We want to sell a robotic lawn mower to people with large family gardens, up to about 1,500 m², who won't lay a boundary wire. It has to find its own way and cut the whole lawn at least twice a week. It comes with its charging station and a small garage, so the whole mower parks out of sun and rain. Plan for 50,000 sets a year. It's a premium product: buyers pay for the convenience, but the tooling still has to earn its keep.

What it has to do: climb 45% slopes, cut at least 20 cm wide, and let the owner set the grass height without tools, at least from 3.5 to 5 cm. One person has to be able to carry the mower, so 15 kg at most, and it must get through a 50 cm garden gate. Station and garage together get 1.1 x 0.7 m of lawn and 0.7 m of height. People will hose the mower down, so IPX6 for that and IPX4 for the station. It works in summer heat up to 40 °C. I don't want mains voltage out on the lawn. Somebody will lean a hand on the front edge of the garage roof, so reckon on 100 N there. Safety follows EN 50636-2-107, and I want the blades standing still within two seconds of a stop or a lift.

We mould and assemble in house. Around us we have the usual suppliers for sheet metal, castings, machining, extrusions, springs, rubber, sintered parts, welding, coating, motors, battery packs and circuit boards. Use whatever suits.

The designer's answer:

**Slope, mowing hours and a leaning hand**

- Slope: at 13.4 kg, 45% (24°) and a rolling resistance of 0.1, the mower needs 131 N × (0.41 + 0.09) = 66 N. On two wheels of 112 mm radius that is 3.7 N m each.
- Lawn: 0.22 m of cut at 0.47 m/s covers 0.10 m²/s.
- Hand: 100 N on the garage's front edge, at a corner in the worst case.

**Decisions, from the wheels to the garage**

1. **Two driven wheels at the tail, two castors ahead.** Four driven wheels would grip better, but two more gearmotors of 0.82 kg each bring the mower to 15.0 kg before their wheels are added. Two wheels also turn it on the spot. Climbing shifts weight onto the driven pair.

2. **Wheel drive.** A 42 mm brushless gearmotor, 150:1, gives 4.2 N m rated and 9 N m peak at 40 rpm. Its 12 mm shaft runs in a 6801 bearing. With the whole weight on one wheel's outer edge, the shaft sees 131 N × 57 mm / 170 mm³ = 44 MPa. A flat driving straight into the polypropylene wheel would press on it with over 80 MPa at peak torque. A sintered steel hexagon, 22 mm across flats, brings that to about 6 MPa.

3. **Three small swinging blades on a disc.** A rigid steel bar of 220 × 40 × 2 mm holds about 24 J at 2,800 rpm. A 2.5 g blade at 27 m/s holds 0.9 J and folds back when it hits something. The 80 W motor gives 0.28 N m. Each blade pulls with 20 N, so a lost blade leaves that as imbalance on the motor's 608 bearings.

4. **Cutting height by a knob.** A motor would add a drive and a seal for a setting that changes rarely. A screw of 40 mm lead covers 30 to 60 mm in 270°, with seven settings. Such a lead runs back: 13 N of cutting unit × 40 mm / 2π = 0.08 N m. The sprung ball holds 8 N × tan 50° × 25 mm = 0.24 N m before friction. Two 8 mm rods guide the unit, and a rubber bellows seals it.

5. **A sealed box under a loose skin.** If the visible shell were the seal, its gasket would have to climb from 128 to 176 mm and over the wheel arches. Instead a tub and a canopy meet on one flat rim at 150 mm. A 3 mm silicone cord lies in a 2.3 mm groove, under 18 screws at most 100 mm apart. Shell, skirts and tail panel only hang on this box, so they can be replaced. A 126 mm wide grip is sunk into the tail.

6. **Three ways to stop.** The bumper leads the shell, moves 12 mm and trips at 2.5 mm. Two springs hold it out with 14 N. Each castor stem drops 10 mm when the mower is lifted, and a Hall switch lets go halfway. The red button drops the motors' relay without the controller. Shorted windings brake the blades.

7. **Finding the way.** Satellite positioning alone is weak beside houses and under trees. A panoramic camera on top, a fisheye and a depth sensor in front, and a UWB antenna at the tail back it up.

8. **Low voltage and open contacts.** A mains charger indoors sends 21 V and 3 A to the station. Two sprung bronze leaves meet two studs on the mower's nose, and stay dead until a mower is there. The pack is 5S2P, 18 V and 5.2 Ah.

9. **Station.** Kerbs centre the mower's skirts to about 3 mm a side, so that the 14 mm stud heads still meet the 20 mm leaves when it stands a little askew. A hood with a closed top covers the contacts.

10. **Garage.** A moulded roof of 618 × 878 mm would need some 1,600 t of clamping at 30 MPa, so the roof is pressed from 1.5 mm aluminium. It slopes 5° to the rear, away from the entrance. Two welded aluminium side frames carry it, clad in PVC planks. Walls beside the nose alone would let low sun and slanting rain reach the rest, so they run the mower's whole length, with three posts a side, 384 mm apart, on foot rails that reach to the roof's front edge. A hand at the roof's corner, 43 mm outside the rafter and 53 mm ahead of the front post, loads the rafter with 108 N, and 108 N × 53 mm / 1,350 mm³ = 4 MPa. Children will climb on the roof all the same, so I reckon on a person of 1,000 N. Over one rafter, between two posts, that brings at most 1,000 N × 384 mm × 0.19 / 1,350 mm³ = 54 MPa to the welds. Welded 6063 keeps about 65 MPa; a 2 mm wall would see 69 MPa, so the rafters' is 3 mm. The slats run along the rafters, and the sheet alone can't span the 492 mm between them, so four cross tubes with 2 mm walls lie on the rafters under the sheet. In the middle of one, the person makes 1,000 N × 492 mm / 4 / 1,060 mm³ = 116 MPa; in two slats under a foot, 240 mm from tube to tube, 1,000 N × 240 mm / 4 / 560 mm³ = 107 MPa. Unwelded 6063-T6 bears about 170 MPa.

**What 50,000 sets ask of each family**

- Covers and housings: injection moulded in PC-ABS, ASA or glass-filled PP, with 2.5 to 4.5 mm walls in the large ones and draft on most faces. Screw holes are cored.
- Tread: moulded over the wheel.
- Blades, strap and contact leaves: stamped; the blades are then hardened and ground.
- Blade hub: die-cast, then broached. Castor stems: turned. Castor axles, blade screws, studs and rain pins: headed.
- Garage: tubes and planks sawn from extrusions and drilled. The side frames are powder coated after welding.
- Bought: gearmotors, blade motor, battery, cameras, antenna, beacons, height screw, switches, bearings, shaft seals, O-rings, magnets and standard screws.

**Building it, and opening it again**

1. Fit castors, wheel drives and the bumper's slide to the tub.
2. Add bellows, guide rods and cutting unit from above, and the guard from below.
3. Mount the boards. Long cables lie in moulded combs along the sides. Those to the canopy have loops, so the cover can be lifted and unplugged.
4. Equip the canopy, lay the seal, and screw the canopy down.
5. Fit battery, strap and hatch, and test for leaks.
6. Fit the shell and plug in the antenna and rain leads outside the seal. Add tail panel, skirts and bumper.
7. Fit wheels, then the hub and the disc with its blades.
8. Build the station, set the garage over it, and drive the mower in.

For service, each blade hangs on one screw, and the battery is behind a hatch with six. The shell comes off without breaking the seal.

**Verdict on the brief**

- 1,500 m² twice a week: to be tested. At full load the motors draw 9 A and the electronics about 0.4 A; 5.2 Ah / 9.4 A gives 33 minutes and about 200 m². With 2 h of charging, one pass takes about 20 h.
- No boundary wire: to be tested. The UWB radio measures its distance to beacons: three bought ones on ground spikes, each with its own battery, are to come in the box, but aren't in the model yet. Whether three reach over the whole garden is to be tested too.
- 45% slope: met in torque, 3.7 against 4.2 N m. Grip on wet grass is to be tested.
- Cutting width: met by the blades' sweep, 220 mm. Its outer strips, where grass first bends under the guard's rim, are to be tested. Height: met, 30 to 60 mm, by hand.
- 15 kg: met by the mass budget, 13.4 kg. 50 cm gate: met, 432 mm over the wheel caps.
- Space: met, 0.96 × 0.62 m and 0.62 m high.
- Whole mower out of sun and rain: met only from above, where the roof reaches 55 mm past the tail and 93 mm past each side, and from the sides, where the walls run from the tail past the nose. Low sun and slanting rain still come in at the entrance, and a little from the rear, where 50 mm stay open on each side of the hood and, round the brace, about 40 mm above it. The walls leave 30 mm beside each wheel cap, so steering in is to be tested. Question to the buyer: may the entrance stay open?
- IPX6 and IPX4: to be tested.
- 40 °C: to be tested. Charging stops at 45 °C, so a warm pack may have to wait.
- No mains on the lawn: met, 21 V.
- Hand on the roof: met in the rafters. The front rim, which overhangs the first cross tube by 48 mm, the foot rails and the hold of the ground pegs are to be tested.
- EN 50636-2-107: to be tested, above all the guard's front mouth.
- Blades still in two seconds: missed after a lift by the tail grip, until the panel there has its switch; otherwise to be tested. It takes about 0.11 N m on average, but shorted windings brake less as the disc slows.
- 50,000 a year: the processes suit it. Cost: not costed; whether the tooling earns its keep is to be worked out before release.

Trade-offs I accept, and what one of them still calls for:

- The 9.5 mm of bumper travel left after the trip stops the mower only from about 0.3 m/s, and even that takes 4.7 m/s² from the two driven wheels and the bumper's springs. So the controller slows it to that near obstacles, and further if braking tests on wet grass call for it.
- The bumper doesn't feel branches above 128 mm or knocks at the tail. So the controller halts the mower short of such branches when the depth sensor sees them, which is to be tested with thin ones, and backs it up only with its blades standing still.
- Lifted by the tail grip, the castors stay loaded, and the tilt sensor has to stop the blades. It must put up with 24° on a slope, so the tail panel has to hang with some play, under a seam wider than the present 0.5 mm, and, when pulled up, trip a Hall switch in the tub that stops them.
- A strip of about 106 mm stays uncut along a wall. Question to the buyer: may it be left for trimming by hand?
- The roof bears a person's weight from above, but it is no seat. How far the frame sways under a climbing child, and how the front rim and the rear one, which overhangs the last cross tube by 78 mm, take a foot, are to be tested.

I haven't drawn the tail panel's play and its switch in the model that follows. They hold up the mower's release.

design.py (build123d, millimetres) builds the pieces and their assembly, and ends with product, the parts list, where each made piece names the folder of its shop programs. Its other words: bodies: what moves as one, the first standing still; joins: how the copies of a body hold; joints: a tree, each at 0 in the pose drawn; stops: copies that meet at the end of a range; couples: gears, screws, belts and cables; followers: pushed along until they touch; springs: their two ends; cables: drawn only; order: each copy with the way it comes from, and how far; show: about six seconds of the product at work; stands: false if it is held, hung or bolted down; mounted: what a wall, door or bench holds; slings: cloth or cord fast to two bodies; bends: pressed aside as the other moves; yearly: how many are made in a year; spec: the ratings, loads, sizes and flows of such a product; drives: what moves each axis. Part 1 of 4:

FILE: design.py
"""Robotic lawn mower, docked on its charging station under a slatted garage.

The mower's pieces are drawn in its own frame: x to the right, y forward from the drive axle, z up from the lawn.
"""
import math
from functools import cache

from build123d import *


# ---------------------------------------------------------------- mouldings and screws
WALL, THIN = 4, 3  # large covers; small mouldings
DRAFT, CORE_DRAFT = 1, 0.6
EDGE_BREAK = 0.3  # on the cut edges of sheet and tube that a hand meets
COVE, RIB_ROOT = 2, 1.2  # radii of inside corners: between walls, and at the roots of ribs
PILOT = {2.9: 2.3, 3.5: 2.8, 4.2: 3.3}  # cored holes for thread-forming screws
CLEAR = {2.9: 3.4, 3.5: 4, 4.2: 4.6, 4: 4.5}
MAGNET_SEAT, BIG_MAGNET_SEAT = 6.1, 7.92  # magnets of 6 x 3 are glued in, those of 8 x 3 pressed
CORD, GLAND_W, GLAND_DEEP = 1.5, 1.9, 1.15  # small O-rings and their grooves
CUT, KEEP = Mode.SUBTRACT, Mode.INTERSECT

# ---------------------------------------------------------------- drive wheels
WHEEL_R, WHEEL_W, WHEEL_X = 112, 44, 168  # over the lugs; width; inner face
AXLE_Z = WHEEL_R
RIM_R, TREAD_R, LUGS = 96, 100, 20
WEB_Z, WEB = 24, 4
CAP_R, CAP_FIELD_R, CAP_H, CAP_RIB_PITCH = 95, 82, 4, 11
HUB_AF, HUB_L, SHAFT_D, SHAFT_FLAT = 22, 20, 12, 10.5
SHAFT_PLAY, SEAL_LIP = 0.02, 11.8  # the shaft is 12 f7, and slides into its bearing; the bore of the seal's lip
GEAR_D, GEAR_L, MOTOR_L, GEAR_PCD, GEAR_RATIO = 42, 55, 60, 35, 150  # 42 mm planetary gearmotor
GEAR_X, CARRIER_PLATE, CARRIER_NOSE = 146, 3, 17
CARRIER_R, CARRIER_ANGLES, CARRIER_BOSS = 33, (0, 135, 225), 9  # its screws, from straight down, and the height of their bosses

# ---------------------------------------------------------------- shell
ARCH_R, TAIL_SEAM, SIDE_SEAM, SEAM_GAP = 118, 176, 128, 0.5
# From the tail's middle round to the nose: hem, shoulder, inner edge, and how sharp the shoulder is.
SHELL = [
    ((0, -140, 173), (0, -134, 209), (0, -72, 235), 0.9),
    ((55, -139, 173), (48, -133, 209), (36, -72, 235), 0.9),
    ((110, -133, 173), (91, -129, 210), (67, -71, 235), 0.9),
    ((154, -124, 173), (124, -119, 213), (90, -67, 235), 0.9),
    ((186, -115, 173), (146, -107, 217), (107, -59, 235), 0.9),
    ((205, -106, 177), (161, -93, 221), (118, -48, 235), 0.9),
    ((210, -86, 200), (172, -74, 227), (128, -32, 234), 0.8),
    ((210, -52, 224), (179, -46, 236), (134, -12, 233), 0.6),
    ((210, -6, 237), (182, -6, 242), (137, 15, 231), 0.3),
    ((210, 44, 231), (183, 42, 238), (137, 50, 227), 0.2),
    ((210, 86, 206), (184, 88, 215), (137, 90, 222), 0.2),
    ((210, 114, 172), (186, 123, 189), (137, 125, 216), 0.2),
    ((209, 132, 137), (188, 151, 173), (137, 157, 211), 0.2),
    ((206, 166, 124), (188, 184, 169), (137, 190, 206), 0.2),
    ((204, 215, 124), (188, 224, 167), (137, 226, 201), 0.2),
    ((204, 270, 124), (188, 272, 164), (137, 268, 196), 0.2),
    ((202, 325, 124), (186, 322, 162), (137, 314, 190), 0.2),
    ((190, 380, 124), (177, 374, 161), (136, 362, 185), 0.3),
    ((161, 422, 124), (150, 416, 161), (121, 406, 182), 0.3),
    ((115, 454, 124), (108, 448, 162), (86, 434, 181), 0.4),
    ((58, 469, 124), (55, 464, 162), (45, 447, 181), 0.4),
    ((0, 472, 124), (0, 467, 162), (0, 448, 181), 0.4),
]
SHELL_FOOT = 110
REAR_POST, REAR_POST_Z = (152, -92), 202  # the shell stands on two towers and four ears
SHELL_EARS, EAR_CORES = [(173, 180), (173, 305)], (30, 20)  # and how deep the shell's posts on them are cored
ANTENNA_AT, ANTENNA_SEAT, ANTENNA_TOP, SOCKET_D, SOCKET_H, SOCKET_TURN = (-103, -99), 213, 420, 46, 48, 25
SOCKET_DRAIN = 15  # from the antenna's axis
RAIN_AT, RAIN_Z, RAIN_PIN_L, RAIN_DISH = [(100, -102), (100, -88)], (225, 230), 18, (9, 0.8)  # the dish that holds a drop between the pins: width, depth

# ---------------------------------------------------------------- tail panel, skirts, bumper
TAIL_Z = (TAIL_SEAM, 165, 130, 95)
# x; y at the four heights; y and z of the lower edge
TAIL = [(0, -139, -149, -159, -163, -157, 60), (70, -138, -148, -158, -162, -156, 61), (130, -128, -138, -148, -152, -147, 63),
        (175, -117, -126, -136, -138, -132, 68), (208, -105, -112, -123, -124, -117, 72)]
GRIP_W, GRIP_Z, GRIP_FLOOR = 126, (136, 167), -127
LABEL_W, LABEL_Z, LABEL_DEEP = 216, (67, 90), 0.6
BAND_W, BAND_DEEP = 360, 1.5  # the sunk band under the tail seam
TAIL_TABS, TAIL_TAB_Z = (40, 100), 118
SKIRT_KNEE, SKIRT_FOOT, SKIRT_END = 70, 30, 385
SKIRT = [(112, 210), (138, 208), (168, 206), (215, 204), (270, 204), (325, 202), (360, 196), (392, 185)]  # y, x at the seam
SKIRT_TABS = (205, 290)
BUMPER = [(0, 487), (60, 484), (119, 467), (150, 447), (174, 421), (194, 380)]  # x, y of its face, which leads the shell by more than its travel
BUMPER_FOOT, BUMPER_TRAVEL, BUMPER_TRIP, BUMPER_SPRING, BUMPER_SEAT, BUMPER_LEDGE = 40, 12, 2.5, (28, 114), 477, 14
# The bumper is screwed to a long slide under the tub, which runs on four bosses
SLIDE_X, SLIDE_Y, SLIDE_GUIDES, SLIDE_SCREWS, SLIDE_RIBS = 56, (250, 473), [(44, 262), (44, 418)], [(44, 443), (44, 466)], (34, 54.5)
SHELF_Z, SHELF_REAR = 86, 434  # the bumper's shelf, under the slide
# Two magnets on each side, one north up and one south up, change places under a Hall latch at the trip point
HALL_AT, MAGNET_PITCH = (20, 416), 9.5

# ---------------------------------------------------------------- top frame, canopy, lid, stop button
FRAME = [
    ((0, -63, 236), (0, -53, 239.5), (0, -31, 241), 0.5),
    ((37, -63, 236), (33, -53, 239.5), (26, -31, 241), 0.5),
    ((73, -62, 236), (65, -52, 239.5), (48, -31, 241), 0.5),
    ((103, -50, 235), (87, -42, 239.5), (59, -26, 241.5), 0.5),
    ((122, -20, 235), (99, -16, 240.5), (62, -9, 242.5), 0.5),
    ((127, 28, 234), (102, 28, 241.5), (62, 28, 244.5), 0.5),
    ((127, 95, 233), (103, 95, 244.5), (62, 95, 248), 0.5),
    ((127, 170, 232), (103, 170, 247), (62, 170, 250.5), 0.5),
    ((127, 248, 232), (103, 246, 249), (62, 243, 252.5), 0.5),
    ((126, 318, 232), (103, 313, 250), (62, 304, 253.5), 0.5),
    ((116, 372, 232), (96, 363, 250), (60, 349, 254), 0.5),
    ((90, 408, 232), (76, 395, 250), (48, 373, 254), 0.5),
    ((49, 424, 232), (42, 408, 250), (26, 380, 254), 0.5),
    ((0, 427, 232), (0, 410, 250), (0, 380, 254), 0.5),
]
FRAME_FOOT, FRAME_SCREWS = 229, [(96, 64), (96, 225), (88, 345)]
OPENING_X, OPENING_Y = 68, (-37, 386)  # the frame's opening, which lid, stop button and camera deck fill
CROWN_Z = (241, 254)  # the top rises in a bow from one end of the opening to the other
CANOPY_X, CANOPY_Y, CANOPY_R, CANOPY_Z, CANOPY_DRAFT = 131, (-66, 441), (62, 90), 228, 2
DECK_Y, DECK_Z, CAMERA_Y = 276, 253.5, 342
DECK_DIMPLE = (-31, 308)
WELL_X, WELL_Y, WELL_Z, GUTTER_Y = 56, (26, 254), 212, (39, 47)
LID_WALL, LID_RIM, HINGE_Y, HINGE_D, LID_MAGNET = 2.5, 6, 265, 5, (56, -8)
RECESS_W, RECESS_Y, RECESS_DEEP = 74, (207, 243), 7
SCOOP_DEEP, CATCH_GAP = 17, 2.5  # the recess at its open rear end; the wall between the lid's magnets and the canopy's
STOP_W, STOP_Y, STOP_Z, STOP_TRAVEL, STOP_STEM_X, STOP_STEM_Z = 84, (-31, 6), 251, 3, 26, 216
KEYS_X, KEYS_Y, DISPLAY_Y, KEYPAD_Z = (-27, -9, 9, 27), 56, 92, 202.3
KEYPAD, KEYPAD_Y, KEYPAD_HOLES = (96, 84), 78, (42, 36)
FISHEYE_Z, TOF_Z, CONTACT_X, CONTACT_Z = 212, 191, 31, 196  # in the canopy's front
SENSOR_D, SENSOR_FLAT, PANORAMA_D, PANORAMA_FLAT = 12, 11, 24, 22.5  # threaded barrels; a flat keeps each upright in its hole
STUD_D, STUD_L, STUD_HEAD_D, STUD_HEAD, STUD_NECK, STUD_RING = 5, 17, 14, 2.5, 3.5, 8  # a square neck keeps it from turning
# Sealed sockets in the canopy's flange take the leads of the antenna and the rain pins
JACKS, JACK_D, JACK_FLAT, JACK_FLANGE, JACK_SPIGOT, JACK_DEEP = [(-80, -84), (80, -84)], 8, 7.2, 2, 6, 12
SMA_D, PLUG_H, PLUG_ARM, VENT_AT = 6.35, 12, 16, (30, -84)  # SMA: 1/4-36 UNS
MAIN_AT, MAIN_D, MAIN_FLAT, MAIN_DEEP = (0, 236), 16, 15, 26  # the key switch under the lid

# ---------------------------------------------------------------- chassis tub
TUB = [(112, -104, 20), (146, -48, 20), (146, 444, 102)]  # corners of its right half at the rim, with their radii
TUB_WALL, RIM_Z, FLANGE_W, FLANGE_T = 4.5, 150, 16, 4.5
FLOOR_Z, SUMP_Z, SUMP_Y = 100, 62, 42
SEAL_AT, SEAL_W, SEAL_DEEP = 3, 3, 2.3
COVER_SCREWS = [(28, -115), (112, -113), (157, -40), (157, 60), (157, 150), (157, 248), (157, 345), (124, 422), (48, 455)]
BOSS_LINE_X, BOSS_LINE_Y = 157, -115
BAY, BAY_Y, BAY_H, PACK = (145, 59), -59, 45.4, (142, 56, 44)
PACK_PLUG, PACK_PLUG_AT, INLET_SCREW_X, INLET_Z, INLET_TOP = (22, 10, 14), (-30, -76), 18, 117.6, 124  # the pack plugs into its socket as it goes in
STRAP_X, HATCH_END, HATCH_SIDE = 82, (99, 21), 39  # the hatch has two screws at each end and one in the middle of each side
DRIVE_BOARD, DRIVE_BOARD_Y, DRIVE_BOARD_Z, DRIVE_BOARD_HOLES = (200, 126), 7, 140, (62, 55)
VISION_BOARD, VISION_Y, VISION_Z, VISION_HOLES = (130, 90), 290, 116, (58, 38)
BUMP_BOARD, BUMP_Y, BUMP_Z, BUMP_HOLES = (68, 28), 409, 110, (28, -7)
LIFT_BOARD, LIFT_Z, LIFT_HOLE_X, LIFT_POST_Z = (47, 22), 153, 19, 142  # one over each castor, on two hollow posts
BOARD_T = 1.6
# Where the plugs sit on each board, from its middle
PLUGS = {"drive": {"battery": (-30, -53), "main switch": (-47, -50), "thermistor": (-14, -57), "left motor": (-42, 54), "blade motor": (0, 54), "right motor": (42, 54), "charge": (-88, 4),
                   "vision": (88, 10), "bumper": (88, -10), "rain": (74, -40), "keypad": (16, -57), "stop": (42, -57)},
         "vision": {"drive": (56, -12), "antenna": (-56, -14), "panorama": (-28, 37), "fisheye": (0, 37), "depth": (28, 37)},
         "keypad": {"drive": (-22, -35)}, "bumper": {"drive": (0, -7), "right castor": (16, -7), "left castor": (-16, -7)}, "lift": {"bumper": (0, 6.5)},
         "dock": {"supply": (0, 15), "contacts": (0, -15)}}
MODULE, SINK, SINK_HOLES = (40, 40, 4), (62, 44, 24), (27, 14)
BULKHEAD_Y, BULKHEAD_X, BULKHEAD_Z = (238, 345), 76, 134  # the walls round the vision computer
DRIVE_RIB_Y = 28  # a rib on each side of a gearmotor
# Combs along the tub's sides hold the long cables: where each cable lies, and its diameter
COMB_Y, COMB_Z, COMB = (142, 198), 143, {"vision": (108, 4), "bumper": (118, 4), "plus": (-100, 2.5), "minus": (-108, 2.5), "antenna": (-118, 3)}

# ---------------------------------------------------------------- castors
CASTOR_AT, CASTOR_R, CASTOR_W, TRAIL = (95, 368), 40, 32, 24
FORK_Z, FORK_T, FORK_GAP, FORK_TOP = 88, 4, 18, 102
# Each stem turns and slides in two flanged bushes; when the mower is lifted it drops, and takes its magnet from under the lift board
STEM_D, STEM_DROP, STEM_SEATS, STEM_TOWER_D, AXLE_D = 10, 10, (105, 130), 20, 8
STEM_BUSH_D, STEM_BUSH_L, STEM_FLANGE_D, STEM_FLANGE_T = 12, 9, 18, 1

# ---------------------------------------------------------------- cutting unit, drawn at its highest
CUT_Y, CUT_D, CUT_HIGH, CUT_LOW = 170, 220, 60, 30
BLADE_L, BLADE_W, BLADE_T, BLADE_EYE = 35, 18, 0.6, 9
PIVOT_R = math.sqrt((CUT_D / 2) ** 2 - (BLADE_W / 2) ** 2) - (BLADE_L - BLADE_EYE)
DISC_R, DISC_Z, DISC_PCD = 94, 61.2, 34
GUARD_R, GUARD_Z, GUARD_FOOT, GUARD_MOUTH = 121, 80, 54, 80  # its rim reaches below the blades, except in front, where the grass comes in
CUP_R, CUP_TOP, CUP_FLOOR, CUP_SCREW_R = 37, 173, 4, 44
BLADE_MOTOR_D, BLADE_MOTOR_L, BLADE_MOTOR_PCD, SPIGOT_D, SPIGOT_H = 58, 50, 40, 22, 2.5
DRUM_R, DRUM_Z, RING_SCREW = 62, 136, (62, 28)
BELLOWS_WALL, FOLD_R, FLANKS, CUFF, CUFF_WALL, CUFF_SQUEEZE = 1, (35.5, 60), 7, 8, 1.6, 0.25  # the folds' radii are those of their unrounded corners
ROD_X, ROD_D, ROD_L, BUSH_D, BUSH_L = 72, 8, 120, 8.2, 20
LEAD, LEAD_D, LEAD_TIP, NUT_H, NUT_PCD = 40, 14, 141, 20, 32
KNOB_Z, KNOB_R, KNOB_H, DETENT_R, DETENT_HOLE, HEIGHT_STEP = 214, 32, 22, 25, 4.6, 5
STROKE = CUT_HIGH - CUT_LOW
KNOB_TURN = 360 * STROKE / LEAD

# ---------------------------------------------------------------- charging station
PLATE_W, PLATE_L, PLATE_FRONT, PLATE_R, PLATE_H, PLATE_WALL = 460, 852, -108, 70, 12, 4.5
GRIP_RIB_PITCH, GRIP_RIB_H, LANE_W, LANE_Y = 14, 1.5, 24, (136, 400)
KERB_X, KERB_Y, KERB_Z, KERB_OUT = (205, 197), (150, 484), 50, 218  # the kerbs close in on the mower's skirts
ANCHORS = [(211, 7), (150, 105), (211, 560), (150, 722)]
TOWER_X, TOWER_Y, TOWER_Z, STATION_WALL = 180, (505, 690), 340, 4
TOWER_SCREWS, HOOD_SCREWS, HOOD_SEAT, UPSTAND_H = [(188, 530), (188, 665)], [(100, 545), (100, 650)], 427, 10
HOOD_X, HOOD_Y, HOOD_Z, HOOD_EAVE, STATION_H = 196, (343, 704), 218, 365, 445
HOOD_ARCH_X, HOOD_ARCH_Z, HOOD_WALL, HOOD_BLEND = 148, 326, 4.5, 6
MARKER, MARKER_Z, MARKER_PITCH = (330, 84), 136, (23, 46)
BUFFER_W, BUFFER_AT, BUFFER_H = 60, -36.5, 18  # the rib on the marker that stops the bumper
LEAF_W, LEAF_T, LEAF_Z, LEAF_SCREWS, LEAF_TIP, LEAF_SLANT, LEAF_FREE = 20, 0.8, 290, (10, 22), 20, 43, 6
LEAF_TAB_W, LEAF_TAB_L, LEAF_TAB_R = 6.3, 14, 2.4  # a tab for a 6.3 x 0.8 push-on receptacle, DIN 46244
DOCK_BOARD, DOCK_BOARD_Y, DOCK_BOARD_Z, DOCK_HOLES, SUPPLY_Z, SUPPLY_D = (100, 44), 600, 22, (45, 16), 60, 12

# ---------------------------------------------------------------- garage
ROOF_W, ROOF_L, ROOF_FRONT, ROOF_Z, ROOF_SLOPE, ROOF_T = 618, 878, -218, 616, 5, 1.5
ROOF_R, ROOF_RIM, ROOF_REAR_RIM, ROOF_LIP, PAN_DEEP = (42, 26), 33, 18, 13, 8
SLATS, SLAT_W, SLAT_PITCH, SLAT_Y, SLAT_SCREWS = 11, 34, 48.5, (48, 838), (150, 740)
DRAIN_D, DRAIN_Y, RIM_HOLE_D, RIM_HOLES = 7, 850, 4, [(297, 737), (270, 867)]
FRAME_X, RAIL_W, RAIL_H, POST_D, TUBE_WALL, RAFTER_WALL = 266, 40, 16, 20, 2, 3
FOOT_Y, POST_Y = (-216, 632), (-166.5, 218, 602)
PEG_Y = (-135, 140, 560)
RAFTER_Y, ROOF_SCREWS, CROSS_L = (44, 840), (68, 300, 540, 780), 2 * FRAME_X + 30  # along the roof; each pair of screws goes through a cross tube
PLANK_Y, PLANK_T, PLANK_BACK, PLANK_RIB, PLANK_Z, PLANK_PILOT = -163.5, 13, 3, 31, 2, 10
PLANKS = ("first", "second", "third", "fourth", "fifth", "sixth", "seventh", "eighth")  # from the entrance
TRIM_H, TRIM_T, TRIM_SCREWS, TRIM_SCREW_Y = 552, 2.5, (-171, 0, 171), -170
BRACE, BRACE_Z, BRACE_SCREW = (2 * FRAME_X + 30, 40, 4), 475, 10


# ================================================================ shapes that many pieces use
def tan(angle):
    return math.tan(math.radians(angle))


def polar(r, angle):
    return r * math.cos(math.radians(angle)), r * math.sin(math.radians(angle))


def both(points):
    """Places on the right, and their mirror images."""
    return [(side * p[0], *p[1:]) for p in points for side in (1, -1)]


def four(x, y, about=0):
    return both([(x, about - y), (x, about + y)])


def outline(corners, grow=0):
    """A face through corners (x, y) or (x, y, radius), counter-clockwise; grow moves all its edges outward."""
    edges, ends = [], []
    for k, (x, y, *r) in enumerate(corners):
        p = Vector(x, y)
        a, b = (p - Vector(*corners[k - 1][:2])).normalized(), (Vector(*corners[(k + 1) % len(corners)][:2]) - p).normalized()
        turn = math.atan2(a.cross(b).Z, a.dot(b))
        p += Vector(a.Y + b.Y, -a.X - b.X) * (grow / (1 + a.dot(b)))
        radius = max(r[0] + math.copysign(1, turn) * grow, 0.5) if r and r[0] else 0
        reach = radius * math.tan(abs(turn) / 2)
        ends.append((p - a * reach, p + b * reach))
        edges.append(Edge.make_tangent_arc(ends[-1][0], a, ends[-1][1]) if radius else None)
    lines = [Edge.make_line(ends[k - 1][1], ends[k][0]) if (ends[k - 1][1] - ends[k][0]).length > 1e-6 else None for k in range(len(ends))]
    face = Face(Wire([e for pair in zip(lines, edges) for e in pair if e]))
    return face if face.normal_at().Z > 0 else -face


def mirrored(corners):
    """A whole outline from the corners of its right half."""
    return corners + [(-c[0], *c[1:]) for c in corners[::-1]]


def oblong(x, y0, y1, r=0, grow=0, at=0):
    """A face from -x to x about at, and from y0 to y1; r may differ at the two ends."""
    r0, r1 = r if isinstance(r, tuple) else (r, r)
    return outline([(at + x, y0, r0), (at + x, y1, r1), (at - x, y1, r1), (at - x, y0, r0)], grow)


def prism(face, z0, z1, draft=DRAFT):
    """A face carried from z0 to z1; it narrows on the way by its draft."""
    way = Vector(0, 0, abs(z1 - z0))
    solid = Solid.extrude_taper(face, way, draft) if draft else Solid.extrude(face, way)
    return Pos(0, 0, z0) * (solid if z1 > z0 else solid.mirror(Plane.XY))


def pin(d, z0, z1, at=(0, 0), draft=0):
    """Round, d across at z1, and wider toward z0 by its draft."""
    base, h = Plane((*at, z0), x_dir=(1, 0, 0), z_dir=(0, 0, z1 - z0)), abs(z1 - z0)
    return Solid.make_cone(d / 2 + h * tan(draft), d / 2, h, base) if draft else Solid.make_cylinder(d / 2, h, base)


def boss(screw, root, tip, at):
    return pin(2 * screw, root, tip, at, 0.7)


def pilot(screw, mouth, floor, at):
    """The cored hole for a thread-forming screw, with its lead-in."""
    way = math.copysign(1, floor - mouth)
    r = PILOT[screw] / 2 + 0.05
    return Pos(*at) * Solid.revolve(lathe([(0, mouth), (r + 0.4, mouth), (r, mouth + 0.6 * way), (r - abs(floor - mouth) * tan(CORE_DRAFT), floor), (0, floor)]), 360, Axis.Z)


def lathe(points):
    """Half the section of a round piece, from (radius, z) points."""
    return Plane.XZ * outline(points)


def side_view(face, half):
    """A face drawn in (y, z), carried across from -half to half."""
    return Solid.extrude(Plane.YZ.offset(-half) * face, (2 * half, 0, 0))


def softened(solid, z, radius):
    """Rounds the edges that lie at one height."""
    return solid.fillet(radius, [e for e in solid.edges() if abs(e.bounding_box().min.Z - z) + e.bounding_box().size.Z < 1e-3])


def inside_corners(shape, where=lambda p: True):
    """The edges at which two faces meet in a sharp inside corner; where chooses among them by their middles."""
    sides = {}
    for face in shape.faces():
        for edge in face.edges():
            sides.setdefault(edge, []).append((face, edge))
    found = []
    for (first, edge), *others in sides.values():
        if others and where(middle := edge.position_at(0.5)):
            a, b = first.normal_at(middle), others[0][0].normal_at(middle)
            if a.get_angle(b) > 25 and a.cross(b).dot(edge.tangent_at(0.5)) < 0:
                found.append(edge)
    return found


def at_height(*heights):
    return lambda p: any(abs(p.Z - z) < 0.01 for z in heights)


def flatted(d, across, grow=0):
    """The section of a shaft with one flat."""
    r, x = d / 2 + grow, across - d / 2 + grow
    y = math.sqrt(r * r - x * x)
    return Face(Wire([Edge.make_three_point_arc((x, y), (-r, 0), (x, -y)), Edge.make_line((x, -y), (x, y))]))


def gland(d, z, at=(0, 0)):
    """The recess for an O-ring round a barrel of diameter d, in a face at the height z."""
    return pin(d + 2 * GLAND_W, z - GLAND_DEEP, z + 1, at)


def round_cut(d, at=(0, 0)):
    """A hole through everything."""
    return pin(d, -20, 300, at)


def hexagon(across):
    return outline([polar(across / math.sqrt(3), 60 * k) for k in range(6)])


ALONG_X = Plane.YZ.location  # a shape drawn along z, in (y, z), comes to lie along x
ALONG_Y = Plane.XZ.location  # drawn in (x, z); its z is -y


# ================================================================ the skin
def ribs(stations, foot, inset):
    """The points of a skin, rib by rib: foot, hem, flank, shoulder, deck, inner edge and ledge, moved inward by inset."""
    grid = []
    for *points, sharp in stations:
        hem, shoulder, edge = map(Vector, points)
        way, inward = (edge - hem).normalized(), Vector(edge.X - shoulder.X, edge.Y - shoulder.Y).normalized()
        flank = (shoulder - way * ((shoulder - hem).length / 2)) * (1 - sharp) + (hem + shoulder) * (sharp / 2)
        deck = shoulder + way * ((edge - shoulder).length / 2)
        bow = lambda a, b, c: [a * (1 - t) ** 2 + b * (2 * t * (1 - t)) + c * t * t for t in (0.25, 0.5, 0.75, 1)]
        grid.append([hem, *bow(hem, flank, shoulder), *bow(shoulder, deck, edge), edge + inward * 12])
    for i, rib in enumerate(grid):
        before, after = grid[max(i - 1, 0)][-1], grid[min(i + 1, len(grid) - 1)][-1]
        out = Vector(after.Y - before.Y, before.X - after.X).normalized() if 0 < i < len(grid) - 1 else Vector(0, 1 if i else -1)
        rib.insert(0, Vector(rib[0].X, rib[0].Y, foot) + out * ((rib[0].Z - foot) * tan(1.5)))
    curves = [half_ring([rib[j] for rib in grid]) for j in range(len(grid[0]))]
    moved = []
    for i, rib in enumerate(grid):
        moved.append([])
        for j, p in enumerate(rib):
            along = Vector(curves[j].geom_adaptor().DN(i, 1))
            a, b = (along.cross(rib[k + 1] - rib[k]).normalized() for k in (max(j - 1, 0), min(j, len(rib) - 2)))
            q = p - (a + b) * (inset / (1 + a.dot(b)))
            moved[-1].append(Vector(q.X, q.Y, foot) if j == 0 else q)
    return moved


def half_ring(points):
    ways = [Vector(points[1].X), Vector(-points[-2].X)]
    return Edge.make_spline(points, ways, parameters=list(range(len(points))), scale=False)


def hull(stations, foot, inset=0, top=270):
    """The solid under a skin; inside the ledge it rises to a flat top, which the opening takes away."""
    grid = ribs(stations, foot, inset)
    rings = [half_ring([rib[j] for rib in grid]) for j in range(len(grid[0]))]
    rings.append(half_ring([Vector(rib[-1].X * 0.9, 170 + (rib[-1].Y - 170) * 0.95, top - inset) for rib in grid]))
    faces = [f for a, b in ((0, 1), (1, 5), (5, 9), (9, 10), (10, 11)) for f in Shell.make_loft([Wire([e]) for e in rings[a:b + 1]], b - a == 1).faces()]
    caps = [Face(Wire([e, e.mirror(Plane.YZ)])) for e in (rings[0], rings[-1])]
    return Solid(Shell(faces + [f.mirror(Plane.YZ) for f in faces] + caps))


@cache
def shell_body(inset=0):
    return hull(SHELL, SHELL_FOOT - inset, inset)


@cache
def frame_body(inset=0):
    return hull(FRAME, FRAME_FOOT - 3 - inset, inset)


def under_seam():
    """All below the silver shell's lower edge: tail seam, wheel arch and side seam."""
    tail, side = TAIL_SEAM + SEAM_GAP, SIDE_SEAM + SEAM_GAP
    a, b = (-math.sqrt(ARCH_R ** 2 - (tail - AXLE_Z) ** 2), tail), (math.sqrt(ARCH_R ** 2 - (side - AXLE_Z) ** 2), side)
    steps = side_view(outline([(-300, 0), (600, 0), (600, side), b, a, (-300, tail)]), 300)
    arch = side_view(Face(Wire([Edge.make_line(b, a), Edge.make_three_point_arc(a, (0, AXLE_Z + ARCH_R), b)])), 55)
    return steps.fuse(Pos(245, 0) * arch, Pos(-245, 0) * arch).clean()


def crown_z(y):
    return CROWN_Z[1] - (CROWN_Z[1] - CROWN_Z[0]) * ((OPENING_Y[1] - y) / (OPENING_Y[1] - OPENING_Y[0])) ** 2


def under_crown(drop=0, half=150):
    top = [(y, crown_z(y) - drop) for y in (-100, 150, 400)]
    corners = [top[2], (400, 150), (-100, 150), top[0]]
    return side_view(Face(Wire([Edge.make_spline([Vector(*p) for p in top], parameters=[0, 1, 2]), *(Edge.make_line(p, q) for p, q in zip(corners, corners[1:]))])), half)


def face_line(points):
    """The edges through a panel's points; of five, the middle three make a bow."""
    if len(points) == 5:
        return [Edge.make_line(*points[:2]), Edge.make_spline([Vector(*p) for p in points[1:4]], parameters=[0, 1, 2]), Edge.make_line(*points[3:])]
    return [Edge.make_line(p, q) for p, q in zip(points, points[1:])]


def panel(plane, rows, wall, back=None):
    """A wall lofted through rows (place along the plane's normal, face line, slope), the face line being (depth, z) points
    from the top down. With back, all that lies behind the wall's middle, to that depth."""
    wires = []
    for at, line, slope in rows:
        shift = wall * math.hypot(1, slope)
        if back is None:
            inner = [(u + shift, z) for u, z in line[::-1]]
            edges = [*face_line(line), Edge.make_line(line[-1], inner[0]), *face_line(inner), Edge.make_line(inner[-1], line[0])]
        else:
            mid = [(u + shift / 2, z) for u, z in line]
            rest = [mid[-1], (mid[-1][0], -100), (back, -100), (back, 300), (mid[0][0], 300), mid[0]]
            edges = [*face_line(mid), *(Edge.make_line(p, q) for p, q in zip(rest, rest[1:]))]
        wires.append(plane.offset(at) * Wire(edges))
    return Solid.make_loft(wires)


def tail_body(back=None, wall=WALL):
    rows = [(x, [*zip(ys, TAIL_Z), (y, z)], x / 700) for x, *ys, y, z in TAIL]
    return panel(Plane.YZ, [(-x, *rest) for x, *rest in rows[:0:-1]] + rows, wall, back)


def skirt_body(back=None):
    rows = [(-y, [(x, SIDE_SEAM), (x + 2, SKIRT_KNEE), (x - 6, SKIRT_FOOT)], max(y - 320, 0) / 200) for y, x in SKIRT]
    return panel(Plane.XZ, rows, -WALL, back)


def bumper_body(back=None):
    rows = []
    for (x, y), before, after in zip(BUMPER, [BUMPER[1], *BUMPER], [*BUMPER[1:], BUMPER[-1]]):
        slope, fall = (after[1] - before[1]) / (after[0] - before[0]) if x else 0, (y - SKIRT_END) * tan(DRAFT)
        rows.append((x, [(y - 2, SIDE_SEAM - fall), (y, SKIRT_KNEE), (y - 8, BUMPER_FOOT + fall)], slope))
    return panel(Plane.YZ, [(-x, *rest) for x, *rest in rows[:0:-1]] + rows, -WALL, back)


def tab(length, z, width=22):
    """A lug along z, from its root at z = length to its tip; its screw is at z = 0 and draws its upper face to the height z."""
    lean = tan(0.5)
    return prism(oblong(width / 2 + length * lean, z - WALL - length * lean, z + length * lean), length, -9, 0.5)


# ================================================================ the mower's outside
HINGE_Z = crown_z(HINGE_Y) - LID_RIM
LID_OPEN = 120  # past upright, where it lies against the camera deck's edge


def canopy_plan(grow=0):
    return oblong(CANOPY_X, *CANOPY_Y, CANOPY_R, grow)


def opening_plan(grow=0, y0=OPENING_Y[0], y1=OPENING_Y[1], r=(12, 28)):
    return oblong(OPENING_X, y0, y1, r, grow)


def make_shell():
    posts = [(p, REAR_POST_Z, 18) for p in both([REAR_POST])] + [(p, RIM_Z, deep) for ear, deep in zip(SHELL_EARS, EAR_CORES) for p in both([ear])]
    with BuildPart() as part:
        add(shell_body())
        add(shell_body(WALL), mode=CUT)
        inside = [pin(2 * 4.2, 240, z, p, 0.5) for p, z, _ in posts]
        inside += [pin(SOCKET_D + 7, 240, ANTENNA_SEAT - THIN, ANTENNA_AT, 2), *(pin(8, 240, z - 10, p, DRAFT) for p, z in zip(RAIN_AT, RAIN_Z))]
        add((shell_body(WALL / 2) & Compound(inside)).solids())
        add([under_seam(), prism(oblong(CANOPY_X, CANOPY_Y[0], CANOPY_Y[1] + 3.5, CANOPY_R, 0.6), 100, 300, 0)], mode=CUT)
        add([pilot(4.2, z, z + deep, p) for p, z, deep in posts], mode=CUT)
        add([pin(SOCKET_D + 1, 250, ANTENNA_SEAT, ANTENNA_AT, 2), *(pin(6.4, 250, z, p, 2) for p, z in zip(RAIN_AT, RAIN_Z))], mode=CUT)
        add(prism(oblong(RAIN_DISH[0] / 2, RAIN_AT[0][1] - 5, RAIN_AT[1][1] + 5, 4, at=RAIN_AT[0][0]), 240, 215, 2) - shell_body(RAIN_DISH[1]), mode=CUT)
        add([pin(12.4, 200, 250, ANTENNA_AT), Pos(*ANTENNA_AT) * pin(5, 200, 250, polar(SOCKET_DRAIN, SOCKET_TURN)), *(pin(3.1, 200, 250, p) for p in RAIN_AT)], mode=CUT)
    return part.part


def make_top_frame():
    with BuildPart() as part:
        add(frame_body())
        add(frame_body(THIN), mode=CUT)
        inside = [pin(2 * 3.5, 260, CANOPY_Z, p, 0.7) for p in both(FRAME_SCREWS)]
        inside += [prism(oblong(1.5, HINGE_Y - 7, HINGE_Y + 2, at=s * (OPENING_X + 2)), 255, HINGE_Z + HINGE_D / 2 + 0.2) for s in (1, -1)]  # keepers of the lid's pins
        add(prism(oblong(200, -100, 500), 200, FRAME_FOOT, 0), mode=CUT)
        add((frame_body(THIN / 2) & Compound(inside)).solids())
        add([prism(opening_plan(), 200, 300, 0), *(pilot(3.5, CANOPY_Z, CANOPY_Z + 11.5, p) for p in both(FRAME_SCREWS))], mode=CUT)
    return part.part


def lid_plan(grow=0):
    x, notch = OPENING_X - 1, STOP_W / 2 + 1.5
    return outline(mirrored([(notch, STOP_Y[1] + 1.5, 9), (notch, OPENING_Y[0] + 1, 4), (x, OPENING_Y[0] + 1, 11), (x, DECK_Y - 2, 4)]), grow)


def scoop(grow=0):
    """The lid's finger recess, which deepens toward the tail."""
    (y0, y1), top = RECESS_Y, crown_z(RECESS_Y[0]) - grow
    fall = (SCOOP_DEEP - RECESS_DEEP) / (y1 - y0)
    over_floor = side_view(outline([(y0 - 10, top - SCOOP_DEEP - 10 * fall), (y1 + 10, top - RECESS_DEEP + 10 * fall), (y1 + 10, 270), (y0 - 10, 270)]), RECESS_W)
    return prism(oblong(RECESS_W / 2, *RECESS_Y, 4, grow + 0.5), 260, CANOPY_Z, 3) & over_floor


def scoop_mouth():
    """Opens the recess's rear wall, so that the fingers get under the lid."""
    return prism(oblong(RECESS_W / 2 - 6, RECESS_Y[0] - 10, RECESS_Y[0] + 1.6), CANOPY_Z, 255, 3) & under_crown(LID_WALL)


def make_lid():
    with BuildPart() as part:
        add(prism(lid_plan(0.2), CANOPY_Z, 260))
        add(under_crown(), mode=KEEP)
        add(under_crown(LID_RIM), mode=CUT)
        add(prism(lid_plan(-2), CANOPY_Z + 2, 256) & under_crown(LID_WALL), mode=CUT)
        fillet(inside_corners(part.part), LID_WALL / 2)
        # Under it: a rib between the roots of the pins, the feet that hold the catch magnets, and a rib from each to the hinge
        add(under_crown(LID_WALL / 2) & prism(oblong(OPENING_X - 3, HINGE_Y - 1.1, HINGE_Y + 1.1), 256, HINGE_Z - 6, 0.5))
        fillet(inside_corners(part.part), 1)
        stays = [prism(oblong(0.9, y, HINGE_Y, at=x), 256, CANOPY_Z, 0.5) - under_crown(LID_RIM + 4) for x, y in both([LID_MAGNET])]
        add([under_crown(LID_WALL / 2) & body for body in (scoop(LID_WALL), *stays)])
        fillet(inside_corners(part.part), RIB_ROOT / 2)
        feet = [pin(9.6, 260, CANOPY_Z, p, DRAFT) for p in both([LID_MAGNET])]
        roots = [prism(oblong(2, HINGE_Y - 2.9, HINGE_Y + 2.9, at=s * (OPENING_X - 4)), 256, HINGE_Z - 6) for s in (1, -1)]
        add([under_crown(LID_WALL / 2) & body for body in (*roots, *feet)])
        add(scoop(), mode=CUT)
        fillet(inside_corners(part.part, lambda p: abs(p.X) < RECESS_W / 2 and RECESS_Y[0] - 1 < p.Y < RECESS_Y[1]), 1)
        add([scoop_mouth(), *(pin(MAGNET_SEAT, CANOPY_Z, CANOPY_Z + 3, p) for p in both([LID_MAGNET]))], mode=CUT)
        add([pin(4.4, CANOPY_Z, crown_z(LID_MAGNET[1]) - LID_WALL, p, DRAFT) for p in both([LID_MAGNET])], mode=CUT)
        add([ALONG_X * pin(HINGE_D, s * (OPENING_X - 3), s * (OPENING_X + 6), (HINGE_Y, HINGE_Z)) for s in (1, -1)])
    return part.part


STOP_MID = sum(STOP_Y) / 2
STOP_FOOT = CANOPY_Z + STOP_TRAVEL
STOP_GUIDE_Z = CANOPY_Z + 8


def make_stop_button():
    stems = both([(STOP_STEM_X, STOP_MID)])
    with BuildPart() as part:
        add(softened(prism(oblong(STOP_W / 2, *STOP_Y, 8), STOP_FOOT, STOP_Z, 3), STOP_Z, 5.5))
        add(softened(prism(oblong(STOP_W / 2, *STOP_Y, 8, -LID_WALL), STOP_FOOT, STOP_Z - LID_WALL, 3), STOP_Z - LID_WALL, 3), mode=CUT)
        add([*(pin(7, STOP_Z - 1, STOP_STEM_Z, p, 0.5) for p in stems), pin(6, STOP_Z - 1, CANOPY_Z + 10, (0, STOP_MID), DRAFT)])
        add([*(pilot(3.5, STOP_STEM_Z, STOP_Z - 4.3, p) for p in stems), pin(2.4, CANOPY_Z, STOP_Z - LID_WALL, (0, STOP_MID), DRAFT)], mode=CUT)
    return part.part


def tab_holes(places, z):
    return [pin(CLEAR[4.2], z - 20, z + 2, p) for p in places]


TAIL_SCREWS = both([(x, BOSS_LINE_Y) for x in TAIL_TABS])


def make_tail_panel():
    pocket = lambda grow: oblong(GRIP_W / 2, *GRIP_Z, (9, 4), grow)
    with BuildPart() as part:
        add(tail_body())
        inside = [ALONG_Y * softened(prism(pocket(WALL + 1), 175, -GRIP_FLOOR - WALL, 3), -GRIP_FLOOR - WALL, COVE + WALL / 2)]
        inside += [Pos(*p) * ALONG_Y * tab(55, TAIL_TAB_Z) for p in TAIL_SCREWS]
        add((tail_body(back=0) & Compound(inside)).solids())
        fillet(inside_corners(part.part, lambda p: WALL / 4 < abs(p.Z - TAIL_TAB_Z + WALL / 2) < WALL), COVE)
        fillet(inside_corners(part.part, lambda p: abs(p.X) < GRIP_W / 2 + 2 * WALL and GRIP_Z[0] - 2 * WALL < p.Z < TAIL_Z[1] - WALL), RIB_ROOT)
        label = ALONG_Y * prism(oblong(LABEL_W / 2, *LABEL_Z, 4), 170, 140, 3) - tail_body(0, 2 * LABEL_DEEP)
        band = ALONG_Y * prism(oblong(BAND_W / 2, TAIL_Z[1] - 1, TAIL_SEAM + 12, 6), 160, 105, 3) - tail_body(0, 2 * BAND_DEEP).fuse(prism(oblong(250, -200, 0), TAIL_SEAM, 200, 0))
        add([ALONG_Y * softened(prism(pocket(1), 175, -GRIP_FLOOR, 3), -GRIP_FLOOR, COVE), label, band, *tab_holes(TAIL_SCREWS, TAIL_TAB_Z)], mode=CUT)
    return part.part


def skirt_side():
    """The skirt seen from the side: it clears the wheel, and ends before the bumper."""
    return outline([(ARCH_R, SIDE_SEAM + 1), (150, SKIRT_KNEE + 2), (148, SKIRT_FOOT - 1), (SKIRT_END, SKIRT_FOOT - 1), (SKIRT_END, SIDE_SEAM + 1)])


SKIRT_TAB_Z, SKIRT_SCREWS = SIDE_SEAM - 4, [(BOSS_LINE_X, y) for y in SKIRT_TABS]


def make_right_skirt():
    with BuildPart() as part:
        add(skirt_body())
        add(side_view(skirt_side(), 300), mode=KEEP)
        inside = [Pos(*p) * ALONG_X * tab(55, SKIRT_TAB_Z) for p in SKIRT_SCREWS]
        for y in SKIRT_TABS:
            gusset = outline([(BOSS_LINE_X + 12, SKIRT_TAB_Z - 1), (215, SKIRT_FOOT + 10), (215, SKIRT_TAB_Z - 1)])
            inside.append(Pos(0, y) * ALONG_Y * prism(gusset, -2, 2, 0) & Pos(0, y) * ALONG_X * prism(oblong(1.4, 0, 200), 215, 150, 0.5))
        add((skirt_body(back=100) & inside[0].fuse(*inside[1:])).solids())
        add(tab_holes(SKIRT_SCREWS, SKIRT_TAB_Z), mode=CUT)
    return part.part


def make_left_skirt():
    with BuildPart() as part:
        add(mirror(make_right_skirt(), Plane.YZ, mode=Mode.PRIVATE))
    return part.part


SLIDE_Z = FLOOR_Z - 0.3
GUIDE_Z = SLIDE_Z - THIN - 0.4
BUMPER_MAGNETS = both([(HALL_AT[0], HALL_AT[1] + BUMPER_TRIP + s * MAGNET_PITCH / 2) for s in (1, -1)])


def shelf_faces(y):
    """The heights of the underside and the top of the bumper's shelf, which thickens toward its root."""
    lean = (y - SHELF_REAR) * tan(0.5)
    return SHELF_Z - WALL - lean, SHELF_Z + lean


def shelf_holes():
    return [pin(CLEAR[4.2], SHELF_Z - 20, SHELF_Z + 2, p) for p in both(SLIDE_SCREWS)]


def make_bumper():
    """Its ledge closes the gap to the shell."""
    root, ledge_z = BUMPER[0][1] + 8, SIDE_SEAM - 2.6
    with BuildPart() as part:
        add(bumper_body())
        shelf = ALONG_Y * prism(oblong(140, *shelf_faces(root)), -root, -SHELF_REAR, 0.5)
        ledge = ALONG_Y * prism(oblong(200, ledge_z - WALL, ledge_z), -root, -SKIRT_END, 0.5)
        inside = [shelf & prism(outline(mirrored([(SLIDE_X + 2, SHELF_REAR), (135, 450), (137, root)])), 0, 200, 0), ledge - Pos(0, -BUMPER_LEDGE) * bumper_body(back=300)]
        add((bumper_body(back=300) & Compound(inside)).solids())
        add(prism(oblong(250, 300, SKIRT_END + BUMPER_TRAVEL + 1), 0, 200, 0), mode=CUT)
        fillet(inside_corners(part.part, lambda p: abs(p.X) < SLIDE_X and p.Z < ledge_z - WALL / 2), COVE)
        seats = [ALONG_Y * pin(12.6, -root, -BUMPER_SEAT, p, DRAFT).fuse(pin(9, -BUMPER_SEAT, 14 - BUMPER_SEAT, p, DRAFT)) for p in both([BUMPER_SPRING])]
        add((bumper_body(back=300) & Compound(seats)).solids())
        add([*(ALONG_Y * pin(5.4, 20 - BUMPER_SEAT, -BUMPER_SEAT - 3, p, 0.5) for p in both([BUMPER_SPRING])), *shelf_holes()], mode=CUT)
    return part.part


def make_bumper_slide():
    """The ends of its slots are the bumper's stops, and the tub's floor shuts its magnets in."""
    (rear, front), under, low = SLIDE_Y, SLIDE_Z - THIN, SHELF_Z + 1
    rib_side = side_view(outline([(rear + 4, SLIDE_Z), (rear + 4, under - 1), (rear + 60, low), (front, low), (front, SLIDE_Z)]), SLIDE_X)
    with BuildPart() as part:
        add(prism(oblong(SLIDE_X, rear, front, 3), SLIDE_Z, under, 2))
        add([prism(oblong(1.1, rear + 5, front - 4, at=s * x), under + 1, low) & rib_side for x in SLIDE_RIBS for s in (1, -1)])
        add([prism(oblong(SLIDE_RIBS[1], y - 1.1, y + 1.1), under + 1, low + 1) for _, y in SLIDE_SCREWS])
        add([boss(4.2, under + 1, shelf_faces(y)[1], (x, y)) for x, y in both(SLIDE_SCREWS)])
        add([pin(12, under + 1, under - 2, p, DRAFT) for p in BUMPER_MAGNETS])
        add([prism(oblong(4.7, y - 4.5, y + 4.5 + BUMPER_TRAVEL, 4.4, at=x), under, SLIDE_Z, 0) for x, y in both(SLIDE_GUIDES)], mode=CUT)
        add([pin(BIG_MAGNET_SEAT, under, SLIDE_Z, p) for p in BUMPER_MAGNETS] + [pilot(4.2, shelf_faces(y)[1], SLIDE_Z + 0.5, (x, y)) for x, y in both(SLIDE_SCREWS)], mode=CUT)
    return part.part


def make_antenna_socket():
    r = SOCKET_D / 2
    with BuildPart() as part:
        revolve(lathe([(6.2, 0), (r, 0), (r - 0.8, SOCKET_H, 1), (r - 3.2, SOCKET_H, 1), (r - 3.9, THIN, 1), (6.2, THIN)]), Axis.Z)
        add(pin(4, 0, THIN, (SOCKET_DRAIN, 0)), mode=CUT)
        add(ALONG_Y * prism(outline(mirrored([(11, SOCKET_H / 2, 5), (15, SOCKET_H + 1)])), -r - 1, r + 1, 0), mode=CUT)  # finger room at the collar
    return part.part


# ================================================================ drive wheels, along z from their inner face
def rim_face():
    """The rim's outside, which the tread is moulded onto."""
    return [(RIM_R, 0), (RIM_R - WHEEL_W * tan(DRAFT), WHEEL_W)]


def make_wheel():
    inner, top = RIM_R - 3.6, WEB_Z + WEB
    with BuildPart() as part:
        # The lip inside the rim keeps the cap
        revolve(lathe([(3.3, WEB_Z), (inner - 0.5, WEB_Z, 1.5), (inner, 0), *rim_face(), (inner - 0.5, WHEEL_W), (inner - 1, WHEEL_W - 1.5),
                       (inner - 1.1, WHEEL_W - 6), (inner - 0.3, WHEEL_W - 6), (inner - 0.5, top, 1.5), (3.3, top)]), Axis.Z)
        add(prism(hexagon(HUB_AF + 7.4), WEB_Z, WEB_Z - HUB_L + 2))
        spoke = prism(oblong(1.3, HUB_AF / 2 + 2, inner + 1), WEB_Z, 6, 0.7)
        with PolarLocations(0, 6):
            add(spoke)
        add(prism(hexagon(HUB_AF), WEB_Z, 0, -CORE_DRAFT), mode=CUT)
    return part.part


def make_tread():
    middle, lean = WHEEL_W / 2, WHEEL_W / 2 * tan(DRAFT)
    lug = outline([(TREAD_R - 2, -5.5), (WHEEL_R - 0.03, -2.7), (WHEEL_R - 0.03, 2.7), (TREAD_R - 2, 5.5)])
    with BuildPart() as part:
        revolve(lathe([*rim_face(), (TREAD_R - lean, WHEEL_W), (TREAD_R, middle), (TREAD_R - lean, 0)]), Axis.Z)
        with PolarLocations(0, LUGS):
            add(prism(lug, middle, WHEEL_W))
        with PolarLocations(0, LUGS, 180 / LUGS):
            add(prism(lug, middle, 0))
    return part.part


def pry_notch():
    """A screwdriver gets under the cap here."""
    return prism(oblong(3, -5, 5, at=CAP_R - 0.5), 0, 1, 0)


CAP_SKIRT_R, CAP_SKIRT_L = RIM_R - 5, 11
CAP_HOOKS, CAP_HOOK_W, CAP_SLIT = 4, 8, 3  # slits free the hooks from the cap's skirt


def make_wheel_cap():
    """From the rim's end face outward. Its hooks spring behind the rim's lip, and their sloping backs let go when the cap is prised."""
    skirt, tip = CAP_SKIRT_R, -CAP_SKIRT_L
    barb = Solid.revolve(lathe([(skirt - 1, tip), (skirt - 0.2, tip), (skirt + 0.8, -7.2), (skirt + 0.8, -6.6), (skirt - 0.2, -5.6), (skirt - 1, -5.6)]), 360, Axis.Z)
    hook = barb & prism(oblong(3, -CAP_HOOK_W / 2 - 1, CAP_HOOK_W / 2 + 1, at=skirt), tip, 0, 0)
    slits = [prism(oblong(4, y - CAP_SLIT / 2, y + CAP_SLIT / 2, at=skirt - 1), tip, 0) for y in ((CAP_HOOK_W + CAP_SLIT) / 2, -(CAP_HOOK_W + CAP_SLIT) / 2)]
    with BuildPart() as part:
        revolve(lathe([(0, 1), (CAP_FIELD_R - 1, 1), (CAP_FIELD_R, 0), (skirt - 2.4, 0, RIB_ROOT), (skirt - 2.1, tip), (skirt - 0.2, tip), (skirt, 0, RIB_ROOT / 2),
                       (CAP_R, 0), (CAP_R - 0.05, 2.2, 1), (CAP_FIELD_R + 3, 2.6), (CAP_FIELD_R + 1.5, CAP_H), (0, CAP_H)]), Axis.Z)
        with PolarLocations(0, CAP_HOOKS):
            add(hook)
            add(slits, mode=CUT)
        count = int(CAP_FIELD_R // CAP_RIB_PITCH)
        groove = outline([(-2, CAP_H - 1.2), (2, CAP_H - 1.2), (3.2, CAP_H + 0.5), (-3.2, CAP_H + 0.5)])
        grooves = Compound([side_view(Pos((k + 0.5) * CAP_RIB_PITCH, 0) * groove, CAP_R) for k in range(-count, count)])
        add([*(pin(2 * CAP_FIELD_R - 2, CAP_H + 1, CAP_H - 2, draft=10) & grooves).solids(), pry_notch()], mode=CUT)
    return part.part


# ================================================================ sealed housing: tub and canopy
def tub_plan(grow=0):
    return outline(mirrored(TUB), grow)


def tub_body(inset=0):
    """A shallow pan over the cutting disc, and a deeper sump for the drives and the battery."""
    sump = outline(mirrored([*TUB[:2], (TUB[1][0], SUMP_Y + 2, 12)]), -inset)
    pans = [softened(prism(plan, RIM_Z, z + inset), z + inset, 6 - inset) for plan, z in ((tub_plan(-inset), FLOOR_Z), (sump, SUMP_Z))]
    return pans[0].fuse(pans[1]).clean()


def bay_body(grow=0):
    return prism(oblong(BAY[0] / 2, BAY_Y - BAY[1] / 2, BAY_Y + BAY[1] / 2, 5, grow), SUMP_Z + grow / 2, SUMP_Z + BAY_H + grow)


def drum_body(grow=0):
    return pin(2 * (DRUM_R - TUB_WALL + grow), FLOOR_Z + grow / 2, DRUM_Z, (0, CUT_Y), DRAFT)


def seal_face(width):
    return tub_plan(SEAL_AT + width / 2) - tub_plan(SEAL_AT - width / 2)


SIDES = [Pos(0, 0, AXLE_Z) * Rot(0, 0, a) * Rot(0, 90, 0) for a in (0, 180)]  # right and left: z runs out along the axle, x points down
WALL_X = TUB[1][0] - (RIM_Z - AXLE_Z) * tan(DRAFT)
WALL_AT = Pos(0, 0, WALL_X) * Rot(0, DRAFT, 0)  # the tub's side at the axle
CARRIER_HOLES = [polar(CARRIER_R, a) for a in CARRIER_ANGLES]

INLET_SCREWS = [(PACK_PLUG_AT[0] + s * INLET_SCREW_X, PACK_PLUG_AT[1]) for s in (1, -1)]
ROD_AT, ROD_Z, ROD_SEAT_Z = both([(ROD_X, CUT_Y)]), CANOPY_Z - WALL - ROD_L - 0.4, CUP_TOP - STROKE
TAB_BOSSES = [(p, TAIL_TAB_Z) for p in TAIL_SCREWS] + [(p, SKIRT_TAB_Z) for p in both(SKIRT_SCREWS)]
DRIVE_BOARD_AT, VISION_AT = four(*DRIVE_BOARD_HOLES, DRIVE_BOARD_Y), four(*VISION_HOLES, VISION_Y)
BUMP_AT = both([(BUMP_HOLES[0], BUMP_Y + BUMP_HOLES[1])])
TUB_FRONT = TUB[2][1] - (RIM_Z - BUMPER_SPRING[1]) * tan(DRAFT)
HATCH_SCREWS = four(*HATCH_END, BAY_Y) + [(0, BAY_Y + s * HATCH_SIDE) for s in (1, -1)]
LIFT_AT = both([(CASTOR_AT[0] + s * LIFT_HOLE_X, CASTOR_AT[1]) for s in (1, -1)])
RING_AT, RING_Z = four(*RING_SCREW, CUT_Y), DRUM_Z + CUFF_WALL - CUFF_SQUEEZE


def drive_ports(side):
    """The hole for one gearmotor, and those for its carrier's screws."""
    return [side * pin(GEAR_D + 2, WALL_X + 2, WALL_X - TUB_WALL - 1.5, draft=DRAFT), *(side * pilot(4.2, GEAR_X + CARRIER_BOSS, GEAR_X - 2, p) for p in CARRIER_HOLES)]


def rod_socket(mouth, floor, at):
    """Holds one end of a guide rod."""
    r, way = ROD_D / 2 + 0.07, math.copysign(1, floor - mouth)
    wide = r + abs(floor - mouth) * tan(CORE_DRAFT)
    return Pos(*at) * Solid.revolve(lathe([(0, mouth), (wide + 0.7, mouth), (wide, mouth + way), (r, floor), (0, floor)]), 360, Axis.Z)


def plug_plan(grow=0):
    """The pack's plug, about its middle; one corner is its key."""
    x, y = PACK_PLUG[0] / 2, PACK_PLUG[1] / 2
    return outline([(x, -y, 1), (x, y, 4), (-x, y, 1), (-x, -y, 1)], grow)


def comb(y, side):
    """A wall from the drum to the tub's side, with a slot for each cable."""
    half = (TUB[1][0] - 3) / 2
    rib = prism(oblong(half, y - 2, y + 2, at=side * half), FLOOR_Z + 2, COMB_Z + 5.5, 0.6).cut(drum_body(TUB_WALL / 2), prism(oblong(92, y - 5, y + 5), BULKHEAD_Z - 3, RIM_Z, -DRAFT))
    slots = [outline([(x + d / 2 + 0.05, COMB_Z - d / 2 - 0.1, d / 2 - 0.1), (x + d / 2 + 0.2, COMB_Z + 7), (x - d / 2 - 0.2, COMB_Z + 7), (x - d / 2 - 0.05, COMB_Z - d / 2 - 0.1, d / 2 - 0.1)])
             for x, d in COMB.values() if x * side > 0]
    return rib.cut(*(ALONG_Y * prism(f, -y - 3, 3 - y, 0) for f in slots))
